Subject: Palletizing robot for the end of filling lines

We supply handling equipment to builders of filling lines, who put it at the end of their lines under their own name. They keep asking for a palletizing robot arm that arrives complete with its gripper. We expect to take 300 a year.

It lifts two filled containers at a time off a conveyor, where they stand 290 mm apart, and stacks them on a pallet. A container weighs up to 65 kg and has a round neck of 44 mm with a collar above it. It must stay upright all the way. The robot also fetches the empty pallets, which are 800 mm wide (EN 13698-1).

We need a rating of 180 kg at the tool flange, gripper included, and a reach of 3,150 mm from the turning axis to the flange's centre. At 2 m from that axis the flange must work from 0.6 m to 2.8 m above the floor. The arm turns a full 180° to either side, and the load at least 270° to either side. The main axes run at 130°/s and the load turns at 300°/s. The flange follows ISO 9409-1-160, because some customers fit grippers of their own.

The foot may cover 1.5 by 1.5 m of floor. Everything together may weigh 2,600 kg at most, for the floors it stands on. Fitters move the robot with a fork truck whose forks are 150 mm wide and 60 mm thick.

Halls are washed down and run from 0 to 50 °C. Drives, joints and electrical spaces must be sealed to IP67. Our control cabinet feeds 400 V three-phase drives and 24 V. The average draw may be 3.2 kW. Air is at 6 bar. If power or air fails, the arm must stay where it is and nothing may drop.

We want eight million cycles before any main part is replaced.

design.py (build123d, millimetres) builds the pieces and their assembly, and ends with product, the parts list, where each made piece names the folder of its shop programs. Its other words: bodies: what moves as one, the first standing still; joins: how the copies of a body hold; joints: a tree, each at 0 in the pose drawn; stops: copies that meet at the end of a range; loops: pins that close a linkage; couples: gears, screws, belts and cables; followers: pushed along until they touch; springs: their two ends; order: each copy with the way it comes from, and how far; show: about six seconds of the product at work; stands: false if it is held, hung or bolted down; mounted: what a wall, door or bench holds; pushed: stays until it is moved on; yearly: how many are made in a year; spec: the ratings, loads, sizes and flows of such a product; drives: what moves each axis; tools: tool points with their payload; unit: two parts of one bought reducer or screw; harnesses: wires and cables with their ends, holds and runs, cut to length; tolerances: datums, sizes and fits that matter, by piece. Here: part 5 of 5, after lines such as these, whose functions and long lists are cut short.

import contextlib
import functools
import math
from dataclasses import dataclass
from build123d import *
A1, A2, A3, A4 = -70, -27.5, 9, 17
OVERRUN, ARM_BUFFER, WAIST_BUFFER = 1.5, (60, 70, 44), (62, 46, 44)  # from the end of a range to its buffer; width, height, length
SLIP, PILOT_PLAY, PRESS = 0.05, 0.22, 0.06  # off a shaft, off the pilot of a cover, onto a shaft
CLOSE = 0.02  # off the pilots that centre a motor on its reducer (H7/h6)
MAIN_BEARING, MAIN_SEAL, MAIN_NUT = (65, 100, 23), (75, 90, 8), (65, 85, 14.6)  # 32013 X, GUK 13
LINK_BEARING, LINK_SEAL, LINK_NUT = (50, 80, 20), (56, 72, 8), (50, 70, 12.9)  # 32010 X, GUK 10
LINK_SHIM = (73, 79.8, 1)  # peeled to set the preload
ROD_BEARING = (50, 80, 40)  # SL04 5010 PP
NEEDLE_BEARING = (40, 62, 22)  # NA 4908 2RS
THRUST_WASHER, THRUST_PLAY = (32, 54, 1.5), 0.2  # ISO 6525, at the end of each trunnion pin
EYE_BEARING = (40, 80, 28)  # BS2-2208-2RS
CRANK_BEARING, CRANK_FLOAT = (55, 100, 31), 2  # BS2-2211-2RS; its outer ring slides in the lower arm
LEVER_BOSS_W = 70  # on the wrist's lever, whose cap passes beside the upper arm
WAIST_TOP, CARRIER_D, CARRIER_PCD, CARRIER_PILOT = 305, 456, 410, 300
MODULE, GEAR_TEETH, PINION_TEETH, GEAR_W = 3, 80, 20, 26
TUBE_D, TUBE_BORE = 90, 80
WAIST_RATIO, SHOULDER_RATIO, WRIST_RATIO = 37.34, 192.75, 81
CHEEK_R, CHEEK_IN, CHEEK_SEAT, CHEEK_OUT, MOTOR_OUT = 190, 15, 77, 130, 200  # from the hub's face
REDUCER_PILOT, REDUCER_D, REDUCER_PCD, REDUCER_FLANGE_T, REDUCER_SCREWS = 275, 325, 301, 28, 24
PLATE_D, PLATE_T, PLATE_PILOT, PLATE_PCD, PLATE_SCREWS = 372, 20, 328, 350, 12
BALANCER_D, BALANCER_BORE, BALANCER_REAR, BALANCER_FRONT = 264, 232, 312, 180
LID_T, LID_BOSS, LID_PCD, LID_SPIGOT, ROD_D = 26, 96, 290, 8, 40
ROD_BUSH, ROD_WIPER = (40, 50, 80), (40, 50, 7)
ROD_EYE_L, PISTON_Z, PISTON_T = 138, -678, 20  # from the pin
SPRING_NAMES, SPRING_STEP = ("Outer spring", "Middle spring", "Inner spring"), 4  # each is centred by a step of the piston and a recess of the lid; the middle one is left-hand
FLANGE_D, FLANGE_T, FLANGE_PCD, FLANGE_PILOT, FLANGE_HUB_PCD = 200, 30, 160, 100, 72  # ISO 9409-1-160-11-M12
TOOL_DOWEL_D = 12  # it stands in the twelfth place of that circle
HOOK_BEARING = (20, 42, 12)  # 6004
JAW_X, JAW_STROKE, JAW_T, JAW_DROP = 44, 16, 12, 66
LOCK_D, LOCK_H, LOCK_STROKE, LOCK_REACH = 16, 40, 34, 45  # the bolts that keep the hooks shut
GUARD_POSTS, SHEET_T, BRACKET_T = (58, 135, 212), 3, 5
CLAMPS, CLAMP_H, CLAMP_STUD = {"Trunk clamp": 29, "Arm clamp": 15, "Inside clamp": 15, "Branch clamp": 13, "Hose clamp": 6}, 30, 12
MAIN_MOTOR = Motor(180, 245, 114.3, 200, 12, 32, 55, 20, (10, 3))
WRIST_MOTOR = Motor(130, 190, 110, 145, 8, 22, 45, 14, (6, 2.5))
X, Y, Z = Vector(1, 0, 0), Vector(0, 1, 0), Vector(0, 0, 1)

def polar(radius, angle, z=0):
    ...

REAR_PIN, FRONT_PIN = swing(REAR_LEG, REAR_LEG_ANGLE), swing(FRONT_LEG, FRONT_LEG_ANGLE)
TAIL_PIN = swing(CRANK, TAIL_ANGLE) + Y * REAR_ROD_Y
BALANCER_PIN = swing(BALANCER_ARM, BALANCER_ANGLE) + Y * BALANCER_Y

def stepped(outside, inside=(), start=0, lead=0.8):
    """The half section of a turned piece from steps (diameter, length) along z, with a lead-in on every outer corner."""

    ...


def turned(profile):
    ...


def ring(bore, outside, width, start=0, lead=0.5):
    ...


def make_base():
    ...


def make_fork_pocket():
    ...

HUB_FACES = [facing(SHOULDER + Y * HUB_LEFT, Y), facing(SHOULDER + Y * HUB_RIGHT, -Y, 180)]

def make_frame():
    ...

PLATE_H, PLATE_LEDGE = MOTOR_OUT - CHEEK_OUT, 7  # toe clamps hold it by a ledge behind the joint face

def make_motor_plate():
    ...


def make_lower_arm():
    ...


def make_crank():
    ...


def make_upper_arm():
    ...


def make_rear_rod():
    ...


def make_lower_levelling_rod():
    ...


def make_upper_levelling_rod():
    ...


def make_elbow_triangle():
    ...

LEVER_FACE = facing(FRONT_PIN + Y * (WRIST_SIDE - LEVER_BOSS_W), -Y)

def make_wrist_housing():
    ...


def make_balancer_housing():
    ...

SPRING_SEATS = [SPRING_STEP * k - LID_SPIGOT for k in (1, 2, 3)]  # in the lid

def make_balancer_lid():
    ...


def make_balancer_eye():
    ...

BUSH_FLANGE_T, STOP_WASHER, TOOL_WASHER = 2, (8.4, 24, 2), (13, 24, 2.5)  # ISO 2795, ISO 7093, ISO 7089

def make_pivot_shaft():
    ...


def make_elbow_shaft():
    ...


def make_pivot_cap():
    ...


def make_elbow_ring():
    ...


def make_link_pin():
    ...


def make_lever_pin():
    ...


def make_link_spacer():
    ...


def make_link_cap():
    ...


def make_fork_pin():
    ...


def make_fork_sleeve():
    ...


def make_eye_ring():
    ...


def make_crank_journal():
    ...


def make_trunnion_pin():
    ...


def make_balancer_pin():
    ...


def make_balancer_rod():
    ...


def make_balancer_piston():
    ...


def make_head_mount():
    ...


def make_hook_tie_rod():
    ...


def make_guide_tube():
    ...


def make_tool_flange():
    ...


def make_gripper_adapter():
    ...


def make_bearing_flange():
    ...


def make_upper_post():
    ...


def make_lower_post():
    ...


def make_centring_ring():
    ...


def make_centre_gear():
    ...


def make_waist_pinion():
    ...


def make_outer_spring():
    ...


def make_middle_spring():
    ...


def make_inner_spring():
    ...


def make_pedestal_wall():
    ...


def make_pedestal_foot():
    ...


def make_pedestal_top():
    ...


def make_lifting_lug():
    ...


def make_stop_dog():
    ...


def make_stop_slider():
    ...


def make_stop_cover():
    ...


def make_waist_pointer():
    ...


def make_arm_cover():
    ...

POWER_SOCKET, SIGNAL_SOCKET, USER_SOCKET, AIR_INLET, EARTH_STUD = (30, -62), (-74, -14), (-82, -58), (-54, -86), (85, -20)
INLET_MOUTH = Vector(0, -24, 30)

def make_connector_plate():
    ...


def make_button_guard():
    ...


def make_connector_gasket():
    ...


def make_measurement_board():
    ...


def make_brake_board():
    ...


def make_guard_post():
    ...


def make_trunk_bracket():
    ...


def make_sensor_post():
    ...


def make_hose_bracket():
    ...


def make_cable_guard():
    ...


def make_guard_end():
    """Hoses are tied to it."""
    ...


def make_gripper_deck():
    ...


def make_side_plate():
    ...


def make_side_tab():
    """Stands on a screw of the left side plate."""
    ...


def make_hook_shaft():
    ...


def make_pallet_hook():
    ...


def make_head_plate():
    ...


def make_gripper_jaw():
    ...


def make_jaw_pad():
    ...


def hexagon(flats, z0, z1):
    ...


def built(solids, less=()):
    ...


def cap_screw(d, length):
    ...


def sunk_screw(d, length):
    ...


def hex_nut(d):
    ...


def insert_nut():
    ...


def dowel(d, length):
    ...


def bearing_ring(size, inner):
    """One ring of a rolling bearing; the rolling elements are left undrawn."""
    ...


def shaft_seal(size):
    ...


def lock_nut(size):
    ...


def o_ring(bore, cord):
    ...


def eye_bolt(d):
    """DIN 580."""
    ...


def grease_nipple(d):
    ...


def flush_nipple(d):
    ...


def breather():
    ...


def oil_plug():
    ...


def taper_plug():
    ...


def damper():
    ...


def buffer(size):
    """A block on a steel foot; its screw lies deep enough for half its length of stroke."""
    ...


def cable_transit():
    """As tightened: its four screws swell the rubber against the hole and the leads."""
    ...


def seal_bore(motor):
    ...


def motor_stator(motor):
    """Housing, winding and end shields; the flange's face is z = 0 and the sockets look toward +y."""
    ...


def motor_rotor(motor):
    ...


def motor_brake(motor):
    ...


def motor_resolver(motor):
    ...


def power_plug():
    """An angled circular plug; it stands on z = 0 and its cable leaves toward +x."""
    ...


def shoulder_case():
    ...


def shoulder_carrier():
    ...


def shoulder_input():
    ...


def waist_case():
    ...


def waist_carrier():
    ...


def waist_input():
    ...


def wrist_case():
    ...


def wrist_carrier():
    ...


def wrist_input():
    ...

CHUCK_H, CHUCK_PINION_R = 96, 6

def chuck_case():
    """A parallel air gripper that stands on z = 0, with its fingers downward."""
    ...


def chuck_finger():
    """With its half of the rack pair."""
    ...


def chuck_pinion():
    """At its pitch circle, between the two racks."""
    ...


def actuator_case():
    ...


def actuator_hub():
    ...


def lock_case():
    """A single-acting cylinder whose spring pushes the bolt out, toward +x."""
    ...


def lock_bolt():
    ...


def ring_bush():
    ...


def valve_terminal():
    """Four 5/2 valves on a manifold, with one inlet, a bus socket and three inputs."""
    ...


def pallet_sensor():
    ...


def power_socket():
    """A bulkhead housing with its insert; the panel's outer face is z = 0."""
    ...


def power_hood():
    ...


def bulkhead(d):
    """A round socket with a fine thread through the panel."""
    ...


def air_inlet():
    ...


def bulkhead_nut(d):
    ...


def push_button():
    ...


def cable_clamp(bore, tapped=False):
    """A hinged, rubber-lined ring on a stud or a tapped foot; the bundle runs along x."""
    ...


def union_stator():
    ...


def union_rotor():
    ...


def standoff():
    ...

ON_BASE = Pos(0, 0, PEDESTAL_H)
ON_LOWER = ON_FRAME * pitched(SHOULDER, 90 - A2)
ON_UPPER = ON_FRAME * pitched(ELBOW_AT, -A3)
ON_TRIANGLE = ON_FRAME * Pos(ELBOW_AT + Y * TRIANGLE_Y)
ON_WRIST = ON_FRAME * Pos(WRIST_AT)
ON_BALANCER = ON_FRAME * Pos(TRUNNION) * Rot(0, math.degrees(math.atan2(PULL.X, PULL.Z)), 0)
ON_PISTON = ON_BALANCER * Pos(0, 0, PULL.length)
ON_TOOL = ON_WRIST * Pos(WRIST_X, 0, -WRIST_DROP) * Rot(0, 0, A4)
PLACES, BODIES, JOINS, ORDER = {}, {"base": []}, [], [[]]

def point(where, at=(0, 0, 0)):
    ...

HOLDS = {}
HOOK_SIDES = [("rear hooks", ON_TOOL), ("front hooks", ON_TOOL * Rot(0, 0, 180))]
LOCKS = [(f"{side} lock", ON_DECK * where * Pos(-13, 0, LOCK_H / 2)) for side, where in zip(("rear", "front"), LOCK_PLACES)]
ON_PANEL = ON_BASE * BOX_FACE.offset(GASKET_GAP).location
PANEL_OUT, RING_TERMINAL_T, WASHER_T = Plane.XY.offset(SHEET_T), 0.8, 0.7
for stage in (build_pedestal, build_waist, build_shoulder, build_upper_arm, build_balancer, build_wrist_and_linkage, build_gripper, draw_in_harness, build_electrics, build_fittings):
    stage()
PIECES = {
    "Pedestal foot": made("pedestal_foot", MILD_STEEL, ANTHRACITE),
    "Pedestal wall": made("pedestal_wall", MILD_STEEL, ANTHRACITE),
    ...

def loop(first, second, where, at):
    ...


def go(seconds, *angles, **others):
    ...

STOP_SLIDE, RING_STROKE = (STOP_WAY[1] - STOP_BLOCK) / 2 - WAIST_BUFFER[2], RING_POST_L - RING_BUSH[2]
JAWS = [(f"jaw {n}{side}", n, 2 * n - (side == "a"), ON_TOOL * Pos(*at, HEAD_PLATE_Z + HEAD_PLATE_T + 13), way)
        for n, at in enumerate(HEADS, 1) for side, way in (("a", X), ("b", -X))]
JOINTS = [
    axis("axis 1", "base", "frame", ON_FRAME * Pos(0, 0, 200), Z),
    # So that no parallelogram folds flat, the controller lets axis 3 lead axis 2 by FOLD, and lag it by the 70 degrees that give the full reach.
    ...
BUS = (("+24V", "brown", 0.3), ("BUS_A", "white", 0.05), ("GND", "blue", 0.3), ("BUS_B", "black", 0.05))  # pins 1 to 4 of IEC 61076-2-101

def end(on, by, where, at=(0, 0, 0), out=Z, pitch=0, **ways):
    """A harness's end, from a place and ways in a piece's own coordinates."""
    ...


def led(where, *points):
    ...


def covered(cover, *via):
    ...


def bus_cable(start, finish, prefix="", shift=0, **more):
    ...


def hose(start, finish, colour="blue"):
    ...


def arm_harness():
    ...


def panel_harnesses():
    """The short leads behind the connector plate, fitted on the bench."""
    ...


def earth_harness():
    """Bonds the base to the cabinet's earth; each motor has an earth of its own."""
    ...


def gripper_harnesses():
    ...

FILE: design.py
def floor_harness():
    """The cables to the cabinet hang in a loop under the connector box, and run off along the floor."""
    ends = {"power": end("Power socket-1", "heavy-duty", ON_PANEL * Pos(*POWER_SOCKET, SHEET_T), (0, -50, 68), -Y) | {"drawn": "Power hood-1"},
            "signal": end("Signal socket-1", "M23 12", ON_PANEL, (*SIGNAL_SOCKET, SHEET_T + 20), exit=polar(1, 240)) | {"keyed": "insert at 0 degrees"},
            "user": end("Signal socket-2", "M23 12", ON_PANEL, (*USER_SOCKET, SHEET_T + 20), exit=-Y) | {"keyed": "insert at 20 degrees"},
            "air": end("Air inlet-1", "fitting", ON_PANEL * Pos(*AIR_INLET, SHEET_T), INLET_MOUTH, -Y),
            "cabinet": {"by": "open", "at": [1000, 330, 16], "out": [-0.8, -0.6, 0]}}
    runs = [
        ["power", 1800, *led(ON_BASE, (610, 70, -150), (590, 50, -380), (560, -80, -470), (525, -215, -370), (505, -220, -140)), "floor"],
        ["signal", 1260, *led(ON_BASE, (600, -125, 60), (595, -50, -130), (590, 20, -340), (565, -90, -440), (525, -195, -340), (505, -195, -120)), "floor"],
        ["user", 1080, *led(ON_BASE, (600, -65, 20), (600, -10, -150), (590, 0, -320), (565, -95, -400), (525, -180, -310), (505, -178, -105)), "floor"],
        ["air", 700, *led(ON_BASE, (580, -40, -80), (570, -60, -230), (525, -160, -200), (505, -160, -90)), "floor"],
        covered("ties", "floor", 1545, *led(ON_BASE, (502, 70, -130), (530, 110, -450), (640, 130, -850), (790, 190, -1100)), "cabinet"),
    ]
    cables = [{"kind": "screened motor cable", "d": 21, "from": "power", "to": "cabinet", "amps": 21},  # its motor, brake and earth cores are not listed
              bus_cable("signal", "cabinet", d=8), bus_cable("user", "cabinet", "TOOL_", len(BUS), d=8), hose("air", "cabinet", "black")]
    return {"name": "Floor cables", "ends": ends, "holds": {"floor": HOLDS["floor"]}, "runs": runs, "cables": cables}


def held_to(datums, *bores):
    """The tolerances of a piece whose bores (at, d, position) centre a drive."""
    return {"general": "ISO 2768-mK", "datums": datums, "features": [{"at": list(at), "d": d, "size": "H7", "position": zone} for at, d, zone in bores]}


def copies(name, piece):
    return [where * piece for where in PLACES[name]]


if __name__ == "__main__":
    assembly = Compound(children=[
        *copies("Pedestal foot", make_pedestal_foot()),  # Pedestal foot
        *copies("Pedestal wall", make_pedestal_wall()),  # Pedestal wall
        *copies("Pedestal top", make_pedestal_top()),  # Pedestal top
        *copies("Lifting lug", make_lifting_lug()),  # Lifting lug
        *copies("Stop dog", make_stop_dog()),  # Stop dog
        *copies("Stop slider", make_stop_slider()),  # Stop slider
        *copies("Stop cover", make_stop_cover()),  # Stop cover
        *copies("Waist pointer", make_waist_pointer()),  # Waist pointer
        *copies("Trunk bracket", make_trunk_bracket()),  # Trunk bracket
        *copies("Base", make_base()),  # Base
        *copies("Fork pocket", make_fork_pocket()),  # Fork pocket
        *copies("Frame", make_frame()),  # Frame
        *copies("Motor plate", make_motor_plate()),  # Motor plate
        *copies("Lower arm", make_lower_arm()),  # Lower arm
        *copies("Crank", make_crank()),  # Crank
        *copies("Upper arm", make_upper_arm()),  # Upper arm
        *copies("Rear rod", make_rear_rod()),  # Rear rod
        *copies("Lower levelling rod", make_lower_levelling_rod()),  # Lower levelling rod
        *copies("Upper levelling rod", make_upper_levelling_rod()),  # Upper levelling rod
        *copies("Elbow triangle", make_elbow_triangle()),  # Elbow triangle
        *copies("Wrist housing", make_wrist_housing()),  # Wrist housing
        *copies("Balancer housing", make_balancer_housing()),  # Balancer housing
        *copies("Balancer lid", make_balancer_lid()),  # Balancer lid
        *copies("Balancer eye", make_balancer_eye()),  # Balancer eye
        *copies("Balancer rod", make_balancer_rod()),  # Balancer rod
        *copies("Balancer piston", make_balancer_piston()),  # Balancer piston
        *copies("Balancer bush", ring(ROD_BUSH[0] + 0.1, ROD_BUSH[1] + PRESS, ROD_BUSH[2])),  # Balancer bush
        *copies("Rod wiper", shaft_seal((ROD_D - SLIP, *ROD_WIPER[1:]))),  # Rod wiper
        *copies("Outer spring", make_outer_spring()),  # Outer spring
        *copies("Middle spring", make_middle_spring()),  # Middle spring
        *copies("Thrust washer", ring(*THRUST_WASHER, lead=0.1)),  # Thrust washer
        *copies("Eye bearing outer ring", bearing_ring(EYE_BEARING, inner=False)),  # Eye bearing outer ring
        *copies("Eye bearing inner ring", bearing_ring(EYE_BEARING, inner=True)),  # Eye bearing inner ring
        *copies("Inner spring", make_inner_spring()),  # Inner spring
        *copies("Trunnion pin", make_trunnion_pin()),  # Trunnion pin
        *copies("Balancer pin", make_balancer_pin()),  # Balancer pin
        *copies("Pivot shaft", make_pivot_shaft()),  # Pivot shaft
        *copies("Elbow shaft", make_elbow_shaft()),  # Elbow shaft
        *copies("Pivot cap", make_pivot_cap()),  # Pivot cap
        *copies("Elbow ring", make_elbow_ring()),  # Elbow ring
        *copies("Link pin", make_link_pin()),  # Link pin
        *copies("Lever pin", make_lever_pin()),  # Lever pin
        *copies("Link spacer", make_link_spacer()),  # Link spacer
        *copies("Link cap", make_link_cap()),  # Link cap
        *copies("Fork pin", make_fork_pin()),  # Fork pin
        *copies("Fork sleeve", make_fork_sleeve()),  # Fork sleeve
        *copies("Eye ring", make_eye_ring()),  # Eye ring
        *copies("Crank journal", make_crank_journal()),  # Crank journal
        *copies("Guide tube", make_guide_tube()),  # Guide tube
        *copies("Centre gear", make_centre_gear()),  # Centre gear
        *copies("Waist pinion", make_waist_pinion()),  # Waist pinion
        *copies("Tool flange", make_tool_flange()),  # Tool flange
        *copies("Arm cover", make_arm_cover()),  # Arm cover
        *copies("Hose bracket", make_hose_bracket()),  # Hose bracket
        *copies("Connector plate", make_connector_plate()),  # Connector plate
        *copies("Connector gasket", make_connector_gasket()),  # Connector gasket
        *copies("Measurement board", make_measurement_board()),  # Measurement board
        *copies("Brake board", make_brake_board()),  # Brake board
        *copies("Gripper adapter", make_gripper_adapter()),  # Gripper adapter
        *copies("Gripper deck", make_gripper_deck()),  # Gripper deck
        *copies("Side plate", make_side_plate()),  # Side plate
        *copies("Bearing flange", make_bearing_flange()),  # Bearing flange
        *copies("Hook shaft", make_hook_shaft()),  # Hook shaft
        *copies("Pallet hook", make_pallet_hook()),  # Pallet hook
        *copies("Head plate", make_head_plate()),  # Head plate
        *copies("Gripper jaw", make_gripper_jaw()),  # Gripper jaw
        *copies("Upper post", make_upper_post()),  # Upper post
        *copies("Lower post", make_lower_post()),  # Lower post
        *copies("Centring ring", make_centring_ring()),  # Centring ring
        *copies("Cable guard", make_cable_guard()),  # Cable guard
        *copies("Guard post", make_guard_post()),  # Guard post
        *copies("Sensor post", make_sensor_post()),  # Sensor post
        *copies("Main motor stator", motor_stator(MAIN_MOTOR)),  # Main motor stator
        *copies("Main motor rotor", motor_rotor(MAIN_MOTOR)),  # Main motor rotor
        *copies("Main motor brake", motor_brake(MAIN_MOTOR)),  # Main motor brake
        *copies("Main motor resolver", motor_resolver(MAIN_MOTOR)),  # Main motor resolver
        *copies("Main motor O-ring", o_ring(seal_bore(MAIN_MOTOR), 3)),  # Main motor O-ring
        *copies("Wrist motor stator", motor_stator(WRIST_MOTOR)),  # Wrist motor stator
        *copies("Wrist motor rotor", motor_rotor(WRIST_MOTOR)),  # Wrist motor rotor
        *copies("Wrist motor brake", motor_brake(WRIST_MOTOR)),  # Wrist motor brake
        *copies("Wrist motor resolver", motor_resolver(WRIST_MOTOR)),  # Wrist motor resolver
        *copies("Wrist motor O-ring", o_ring(seal_bore(WRIST_MOTOR), 3)),  # Wrist motor O-ring
        *copies("Waist reducer case", waist_case()),  # Waist reducer case
        *copies("Waist reducer carrier", waist_carrier()),  # Waist reducer carrier
        *copies("Waist reducer input", waist_input()),  # Waist reducer input
        *copies("Shoulder reducer case", shoulder_case()),  # Shoulder reducer case
        *copies("Shoulder reducer carrier", shoulder_carrier()),  # Shoulder reducer carrier
        *copies("Shoulder reducer input gear", shoulder_input()),  # Shoulder reducer input gear
        *copies("Wrist reducer case", wrist_case()),  # Wrist reducer case
        *copies("Wrist reducer carrier", wrist_carrier()),  # Wrist reducer carrier
        *copies("Wrist reducer input gear", wrist_input()),  # Wrist reducer input gear
        *copies("Pivot bearing outer ring", bearing_ring(MAIN_BEARING, inner=False)),  # Pivot bearing outer ring
        *copies("Pivot bearing inner ring", bearing_ring(MAIN_BEARING, inner=True)),  # Pivot bearing inner ring
        *copies("Link bearing outer ring", bearing_ring(LINK_BEARING, inner=False)),  # Link bearing outer ring
        *copies("Link bearing inner ring", bearing_ring(LINK_BEARING, inner=True)),  # Link bearing inner ring
        *copies("Rod bearing outer ring", bearing_ring(ROD_BEARING, inner=False)),  # Rod bearing outer ring
        *copies("Rod bearing inner ring", bearing_ring(ROD_BEARING, inner=True)),  # Rod bearing inner ring
        *copies("Needle bearing outer ring", bearing_ring(NEEDLE_BEARING, inner=False)),  # Needle bearing outer ring
        *copies("Needle bearing inner ring", bearing_ring(NEEDLE_BEARING, inner=True)),  # Needle bearing inner ring
        *copies("Crank bearing outer ring", bearing_ring(CRANK_BEARING, inner=False)),  # Crank bearing outer ring
        *copies("Crank bearing inner ring", bearing_ring(CRANK_BEARING, inner=True)),  # Crank bearing inner ring
        *copies("Hook bearing outer ring", bearing_ring(HOOK_BEARING, inner=False)),  # Hook bearing outer ring
        *copies("Hook bearing inner ring", bearing_ring(HOOK_BEARING, inner=True)),  # Hook bearing inner ring
        *copies("Pivot seal", shaft_seal(MAIN_SEAL)),  # Pivot seal
        *copies("Link seal", shaft_seal(LINK_SEAL)),  # Link seal
        *copies("Tube seal", shaft_seal((TUBE_D, 110, 12))),  # Tube seal
        *copies("Pivot lock nut", lock_nut(MAIN_NUT)),  # Pivot lock nut
        *copies("Link lock nut", lock_nut(LINK_NUT)),  # Link lock nut
        *copies("Piston nut", insert_nut()),  # Piston nut
        *copies("Earth nut", hex_nut(6)),  # Earth nut
        *copies("Nut M4", hex_nut(4)),  # Nut M4
        *copies("Guide pin", dowel(16, 40)),  # Guide pin
        *copies("Tool dowel", dowel(TOOL_DOWEL_D, 24)),  # Tool dowel
        *copies("Set screw", built(turned(stepped([(8, 10)], start=-10)), [hexagon(4, -4, 0)])),  # Set screw
        *copies("Frame eye bolt", eye_bolt(20)),  # Frame eye bolt
        *copies("Arm eye bolt", eye_bolt(10)),  # Arm eye bolt
        *copies("Grease nipple", grease_nipple(6)),  # Grease nipple
        *copies("Pin nipple", grease_nipple(10)),  # Pin nipple
        *copies("Flush nipple", flush_nipple(10)),  # Flush nipple
        *copies("Breather", breather()),  # Breather
        *copies("Arm buffer", buffer(ARM_BUFFER)),  # Arm buffer
        *copies("Waist buffer", buffer(WAIST_BUFFER)),  # Waist buffer
        *copies("Oil plug", oil_plug()),  # Oil plug
        *copies("Damper", damper()),  # Damper
        *copies("Air gripper case", chuck_case()),  # Air gripper case
        *copies("Air gripper finger", chuck_finger()),  # Air gripper finger
        *copies("Swivel actuator case", actuator_case()),  # Swivel actuator case
        *copies("Swivel actuator hub", actuator_hub()),  # Swivel actuator hub
        *copies("Head mount", make_head_mount()),  # Head mount
        *copies("Jaw pad", make_jaw_pad()),  # Jaw pad
        *copies("Hook tie rod", make_hook_tie_rod()),  # Hook tie rod
        *copies("Guard end", make_guard_end()),  # Guard end
        *copies("Side tab", make_side_tab()),  # Side tab
        *copies("Button guard", make_button_guard()),  # Button guard
        *copies("Hook lock case", lock_case()),  # Hook lock case
        *copies("Hook lock bolt", lock_bolt()),  # Hook lock bolt
        *copies("Valve terminal", valve_terminal()),  # Valve terminal
        *copies("Pallet sensor", pallet_sensor()),  # Pallet sensor
        *copies("Power socket", power_socket()),  # Power socket
        *copies("Power hood", power_hood()),  # Power hood
        *copies("Signal socket", bulkhead(20)),  # Signal socket
        *copies("Socket nut", bulkhead_nut(20)),  # Socket nut
        *copies("Air inlet", air_inlet()),  # Air inlet
        *copies("Inlet nut", bulkhead_nut(16)),  # Inlet nut
        *copies("Brake release button", push_button()),  # Brake release button
        *copies("Standoff", standoff()),  # Standoff
        *copies("Motor plug", power_plug()),  # Motor plug
        *copies("Button nut", bulkhead_nut(12)),  # Button nut
        *copies("Trunk clamp", cable_clamp(CLAMPS["Trunk clamp"])),  # Trunk clamp
        *copies("Arm clamp", cable_clamp(CLAMPS["Arm clamp"])),  # Arm clamp
        *copies("Branch clamp", cable_clamp(CLAMPS["Branch clamp"])),  # Branch clamp
        *copies("Inside clamp", cable_clamp(CLAMPS["Inside clamp"], tapped=True)),  # Inside clamp
        *copies("Cable transit", cable_transit()),  # Cable transit
        *copies("Hose clamp", cable_clamp(CLAMPS["Hose clamp"])),  # Hose clamp
        *copies("Nut M8", hex_nut(8)),  # Nut M8
        *copies("Torque pin", dowel(10, 100)),  # Torque pin
        *copies("Rotary union rotor", union_rotor()),  # Rotary union rotor
        *copies("Rotary union stator", union_stator()),  # Rotary union stator
        *copies("Toothed washer", ring(6.4, 11, WASHER_T, lead=0.1)),  # Toothed washer
        *copies("Air gripper pinion", chuck_pinion()),  # Air gripper pinion
        *copies("Link shim", ring(*LINK_SHIM, lead=0.1)),  # Link shim
        *copies("Ring bush", ring_bush()),  # Ring bush
        *copies("Stop washer", ring(*STOP_WASHER, lead=0.1)),  # Stop washer
        *copies("Tool washer", ring(*TOOL_WASHER, lead=0.1)),  # Tool washer
        *copies("Taper plug", taper_plug()),  # Taper plug
        *copies("Countersunk screw M6x16", sunk_screw(6, 16)),  # Countersunk screw M6x16
        *copies("Screw M4x10", cap_screw(4, 10)),  # Screw M4x10
        *copies("Screw M4x12", cap_screw(4, 12)),  # Screw M4x12
        *copies("Screw M4x20", cap_screw(4, 20)),  # Screw M4x20
        *copies("Screw M6x16", cap_screw(6, 16)),  # Screw M6x16
        *copies("Screw M6x20", cap_screw(6, 20)),  # Screw M6x20
        *copies("Screw M6x25", cap_screw(6, 25)),  # Screw M6x25
        *copies("Screw M6x30", cap_screw(6, 30)),  # Screw M6x30
        *copies("Screw M6x35", cap_screw(6, 35)),  # Screw M6x35
        *copies("Screw M6x40", cap_screw(6, 40)),  # Screw M6x40
        *copies("Screw M8x16", cap_screw(8, 16)),  # Screw M8x16
        *copies("Screw M8x20", cap_screw(8, 20)),  # Screw M8x20
        *copies("Screw M8x25", cap_screw(8, 25)),  # Screw M8x25
        *copies("Screw M8x30", cap_screw(8, 30)),  # Screw M8x30
        *copies("Screw M8x35", cap_screw(8, 35)),  # Screw M8x35
        *copies("Screw M8x40", cap_screw(8, 40)),  # Screw M8x40
        *copies("Screw M8x45", cap_screw(8, 45)),  # Screw M8x45
        *copies("Screw M10x25", cap_screw(10, 25)),  # Screw M10x25
        *copies("Screw M12x35", cap_screw(12, 35)),  # Screw M12x35
        *copies("Screw M12x45", cap_screw(12, 45)),  # Screw M12x45
        *copies("Screw M12x50", cap_screw(12, 50)),  # Screw M12x50
        *copies("Screw M12x55", cap_screw(12, 55)),  # Screw M12x55
        *copies("Screw M12x160", cap_screw(12, 160)),  # Screw M12x160
        *copies("Screw M16x55", cap_screw(16, 55)),  # Screw M16x55
        *copies("Screw M16x70", cap_screw(16, 70)),  # Screw M16x70
        *copies("Screw M16x140", cap_screw(16, 140)),  # Screw M16x140
        *copies("Screw M20x80", cap_screw(20, 80)),  # Screw M20x80
    ])

product = {
    "name": "Four-axis palletizing robot arm on a pedestal",
    "yearly": 300,
    "pieces": PIECES,
    "bodies": BODIES,
    "joins": JOINS,
    "joints": JOINTS,
    "loops": [
        loop("rear rod", "upper arm", ON_UPPER, TAIL_PIN),
        loop("lower rod", "triangle", ON_TRIANGLE, REAR_PIN),
        loop("upper rod", "wrist", ON_WRIST, LEVER_FACE.origin + Y * LEVER_BOSS_W / 2),
        loop("piston", "lower arm", ON_LOWER, BALANCER_PIN),
    ],

    "couples": [
        {"follows": "centre gear", "drive": "axis 1", "ratio": WAIST_RATIO - 1, "between": ["Waist reducer input-1", "Waist reducer carrier-1"], "unit": True},
        {"follows": "axis 1 rotor", "drive": "centre gear", "ratio": -GEAR_TEETH / PINION_TEETH, "between": ["Waist pinion-1", "Centre gear-1"]},
        *[{"follows": f"axis {k + 1} rotor", "drive": f"axis {k + 1}", "ratio": sense * SHOULDER_RATIO,
           "between": [f"Shoulder reducer input gear-{k}", f"Shoulder reducer carrier-{k}"], "unit": True} for k, sense in ((1, 1), (2, -1))],
        {"follows": "axis 4 rotor", "drive": "axis 4", "ratio": WRIST_RATIO, "between": ["Wrist reducer input gear-1", "Wrist reducer carrier-1"], "unit": True},
        *[{"follows": f"jaw pinion {n}", "drive": body, "ratio": -math.degrees(1 / CHUCK_PINION_R),
           "between": [f"Air gripper pinion-{n}", f"Air gripper finger-{k}"], "unit": True} for body, n, k, _, _ in JAWS[::2]],
        *[{"follows": body, "drive": f"jaw pinion {n}", "ratio": -math.radians(CHUCK_PINION_R),
           "between": [f"Air gripper finger-{k}", f"Air gripper pinion-{n}"], "unit": True} for body, n, k, _, _ in JAWS[1::2]],
    ],
    "followers": [{"joint": "stop slider", "between": ["Stop slider-1", "Stop dog-1"], "pushed": True}],
    "stops": [
        *[{"joint": body, "at": at, "between": [f"Air gripper finger-{k}", f"Air gripper case-{n}"]} for body, n, k, _, _ in JAWS for at in (0, JAW_STROKE)],
        *[{"joint": f"ring {n}", "at": at, "between": [copy, f"Ring bush-{3 * n}"]}
          for n in (1, 2) for at, copy in ((0, f"Stop washer-{3 * n}"), (RING_STROKE, f"Centring ring-{n}"))],
        *[{"joint": "stop slider", "at": at, "between": [f"Waist buffer-{k}", "Base-1"]} for k, at in ((1, STOP_SLIDE), (2, -STOP_SLIDE))],
        *[{"joint": body, "at": at, "between": [f"Hook lock bolt-{k}", f"Hook lock case-{k}"]} for k, (body, _) in enumerate(LOCKS, 1) for at in (0, LOCK_STROKE)],
    ],
    "springs": [{"copy": f"{name}-1", "from": ["piston", point(ON_PISTON, (0, 0, PISTON_Z + SPRING_STEP * k))],
                 "to": ["balancer", point(ON_BALANCER, (0, 0, BALANCER_FRONT + SPRING_SEATS[k]))]} for k, name in enumerate(SPRING_NAMES)],
    # Rated and peak: motor torque x ratio x 0.85; the peak of axes 2 and 3 is what their reducers bear.
    # Fully loaded, axis 2 holds up to 7,800 N m, or 2,950 with the balancer's help; axis 3 holds 3,900.
    "drives": [
        {"joint": "axis 1", "by": ["Main motor stator-1", "Main motor rotor-1"], "rated": 3550, "peak": 9800, "speed": 130, "brake": True},
        {"joint": "axis 2", "by": ["Main motor stator-2", "Main motor rotor-2"], "rated": 4750, "peak": 12250, "speed": 130, "brake": True},
        {"joint": "axis 3", "by": ["Main motor stator-3", "Main motor rotor-3"], "rated": 4750, "peak": 12250, "speed": 130, "brake": True},
        {"joint": "axis 4", "by": ["Wrist motor stator-1", "Wrist motor rotor-1"], "rated": 480, "peak": 1370, "speed": 300, "brake": True},
        *[{"joint": body, "by": [f"Swivel actuator case-{k}", f"Swivel actuator hub-{k}"], "rated": 10, "peak": 10, "speed": 180} for k, (body, _) in enumerate(HOOK_SIDES, 1)],
        *[{"joint": f"jaw {n}a", "by": [f"Air gripper case-{n}", f"Air gripper finger-{2 * n - 1}"], "rated": 1750, "peak": 1870, "speed": 100} for n in (1, 2)],
        *[{"joint": body, "by": [f"Hook lock case-{k}", f"Hook lock bolt-{k}"], "rated": 280, "peak": 300, "speed": 200} for k, (body, _) in enumerate(LOCKS, 1)],
    ],
    "tools": [{"on": "Tool flange-1", "at": point(ON_TOOL), "payload_kg": 130}],
    "harnesses": [arm_harness(), earth_harness(), *panel_harnesses(), *gripper_harnesses(), floor_harness()],
    "order": ORDER[0],
    "tolerances": {
        "Motor plate": held_to([(168, 0, 0), ((PLATE_PILOT - CLOSE) / 2, 0, -4)], ((0, 0, PLATE_H - 3), MAIN_MOTOR.spigot, 0.04)),
        "Frame": held_to([(190, 0, WAIST_TOP), (CARRIER_PILOT / 2, 0, WAIST_TOP + 5)],
                         *[(hub.offset(z - 5).origin, d, 0.1) for hub in HUB_FACES for z, d in ((CHEEK_SEAT, REDUCER_PILOT), (CHEEK_OUT, PLATE_PILOT))]),
    },
    "show": [
        go(0.3, rear_lock=LOCK_STROKE, front_lock=LOCK_STROKE),
        go(1.4, -80, 38, 62, 0, jaw_1a=JAW_STROKE, jaw_2a=JAW_STROKE, rear_hooks=80, front_hooks=80),
        go(0.5, -80, 48, 70, 0),
        go(0.3, jaw_1a=0, jaw_2a=0),
        go(0.8, -80, 10, 30, 0),
        go(1.3, 30, 25, 35, 110),
        go(0.8, 30, 62, 66, 110),
        go(0.3, jaw_1a=JAW_STROKE, jaw_2a=JAW_STROKE),
        go(0.7, 30, 20, 30, 110),
        go(1.3, A1, A2, A3, A4, jaw_1a=0, jaw_2a=0, rear_hooks=0, front_hooks=0),
        go(0.3, rear_lock=0, front_lock=0),
    ],
    "stands": False,
    "mounted": ["Pedestal foot-1"],
    "spec": {"grams": 2100000, "volts": 400, "watts": 3200, "ip": 67, "celsius": [0, 50], "mates": [["Tool flange-1", f"PCD {FLANGE_PCD}"]]},
}
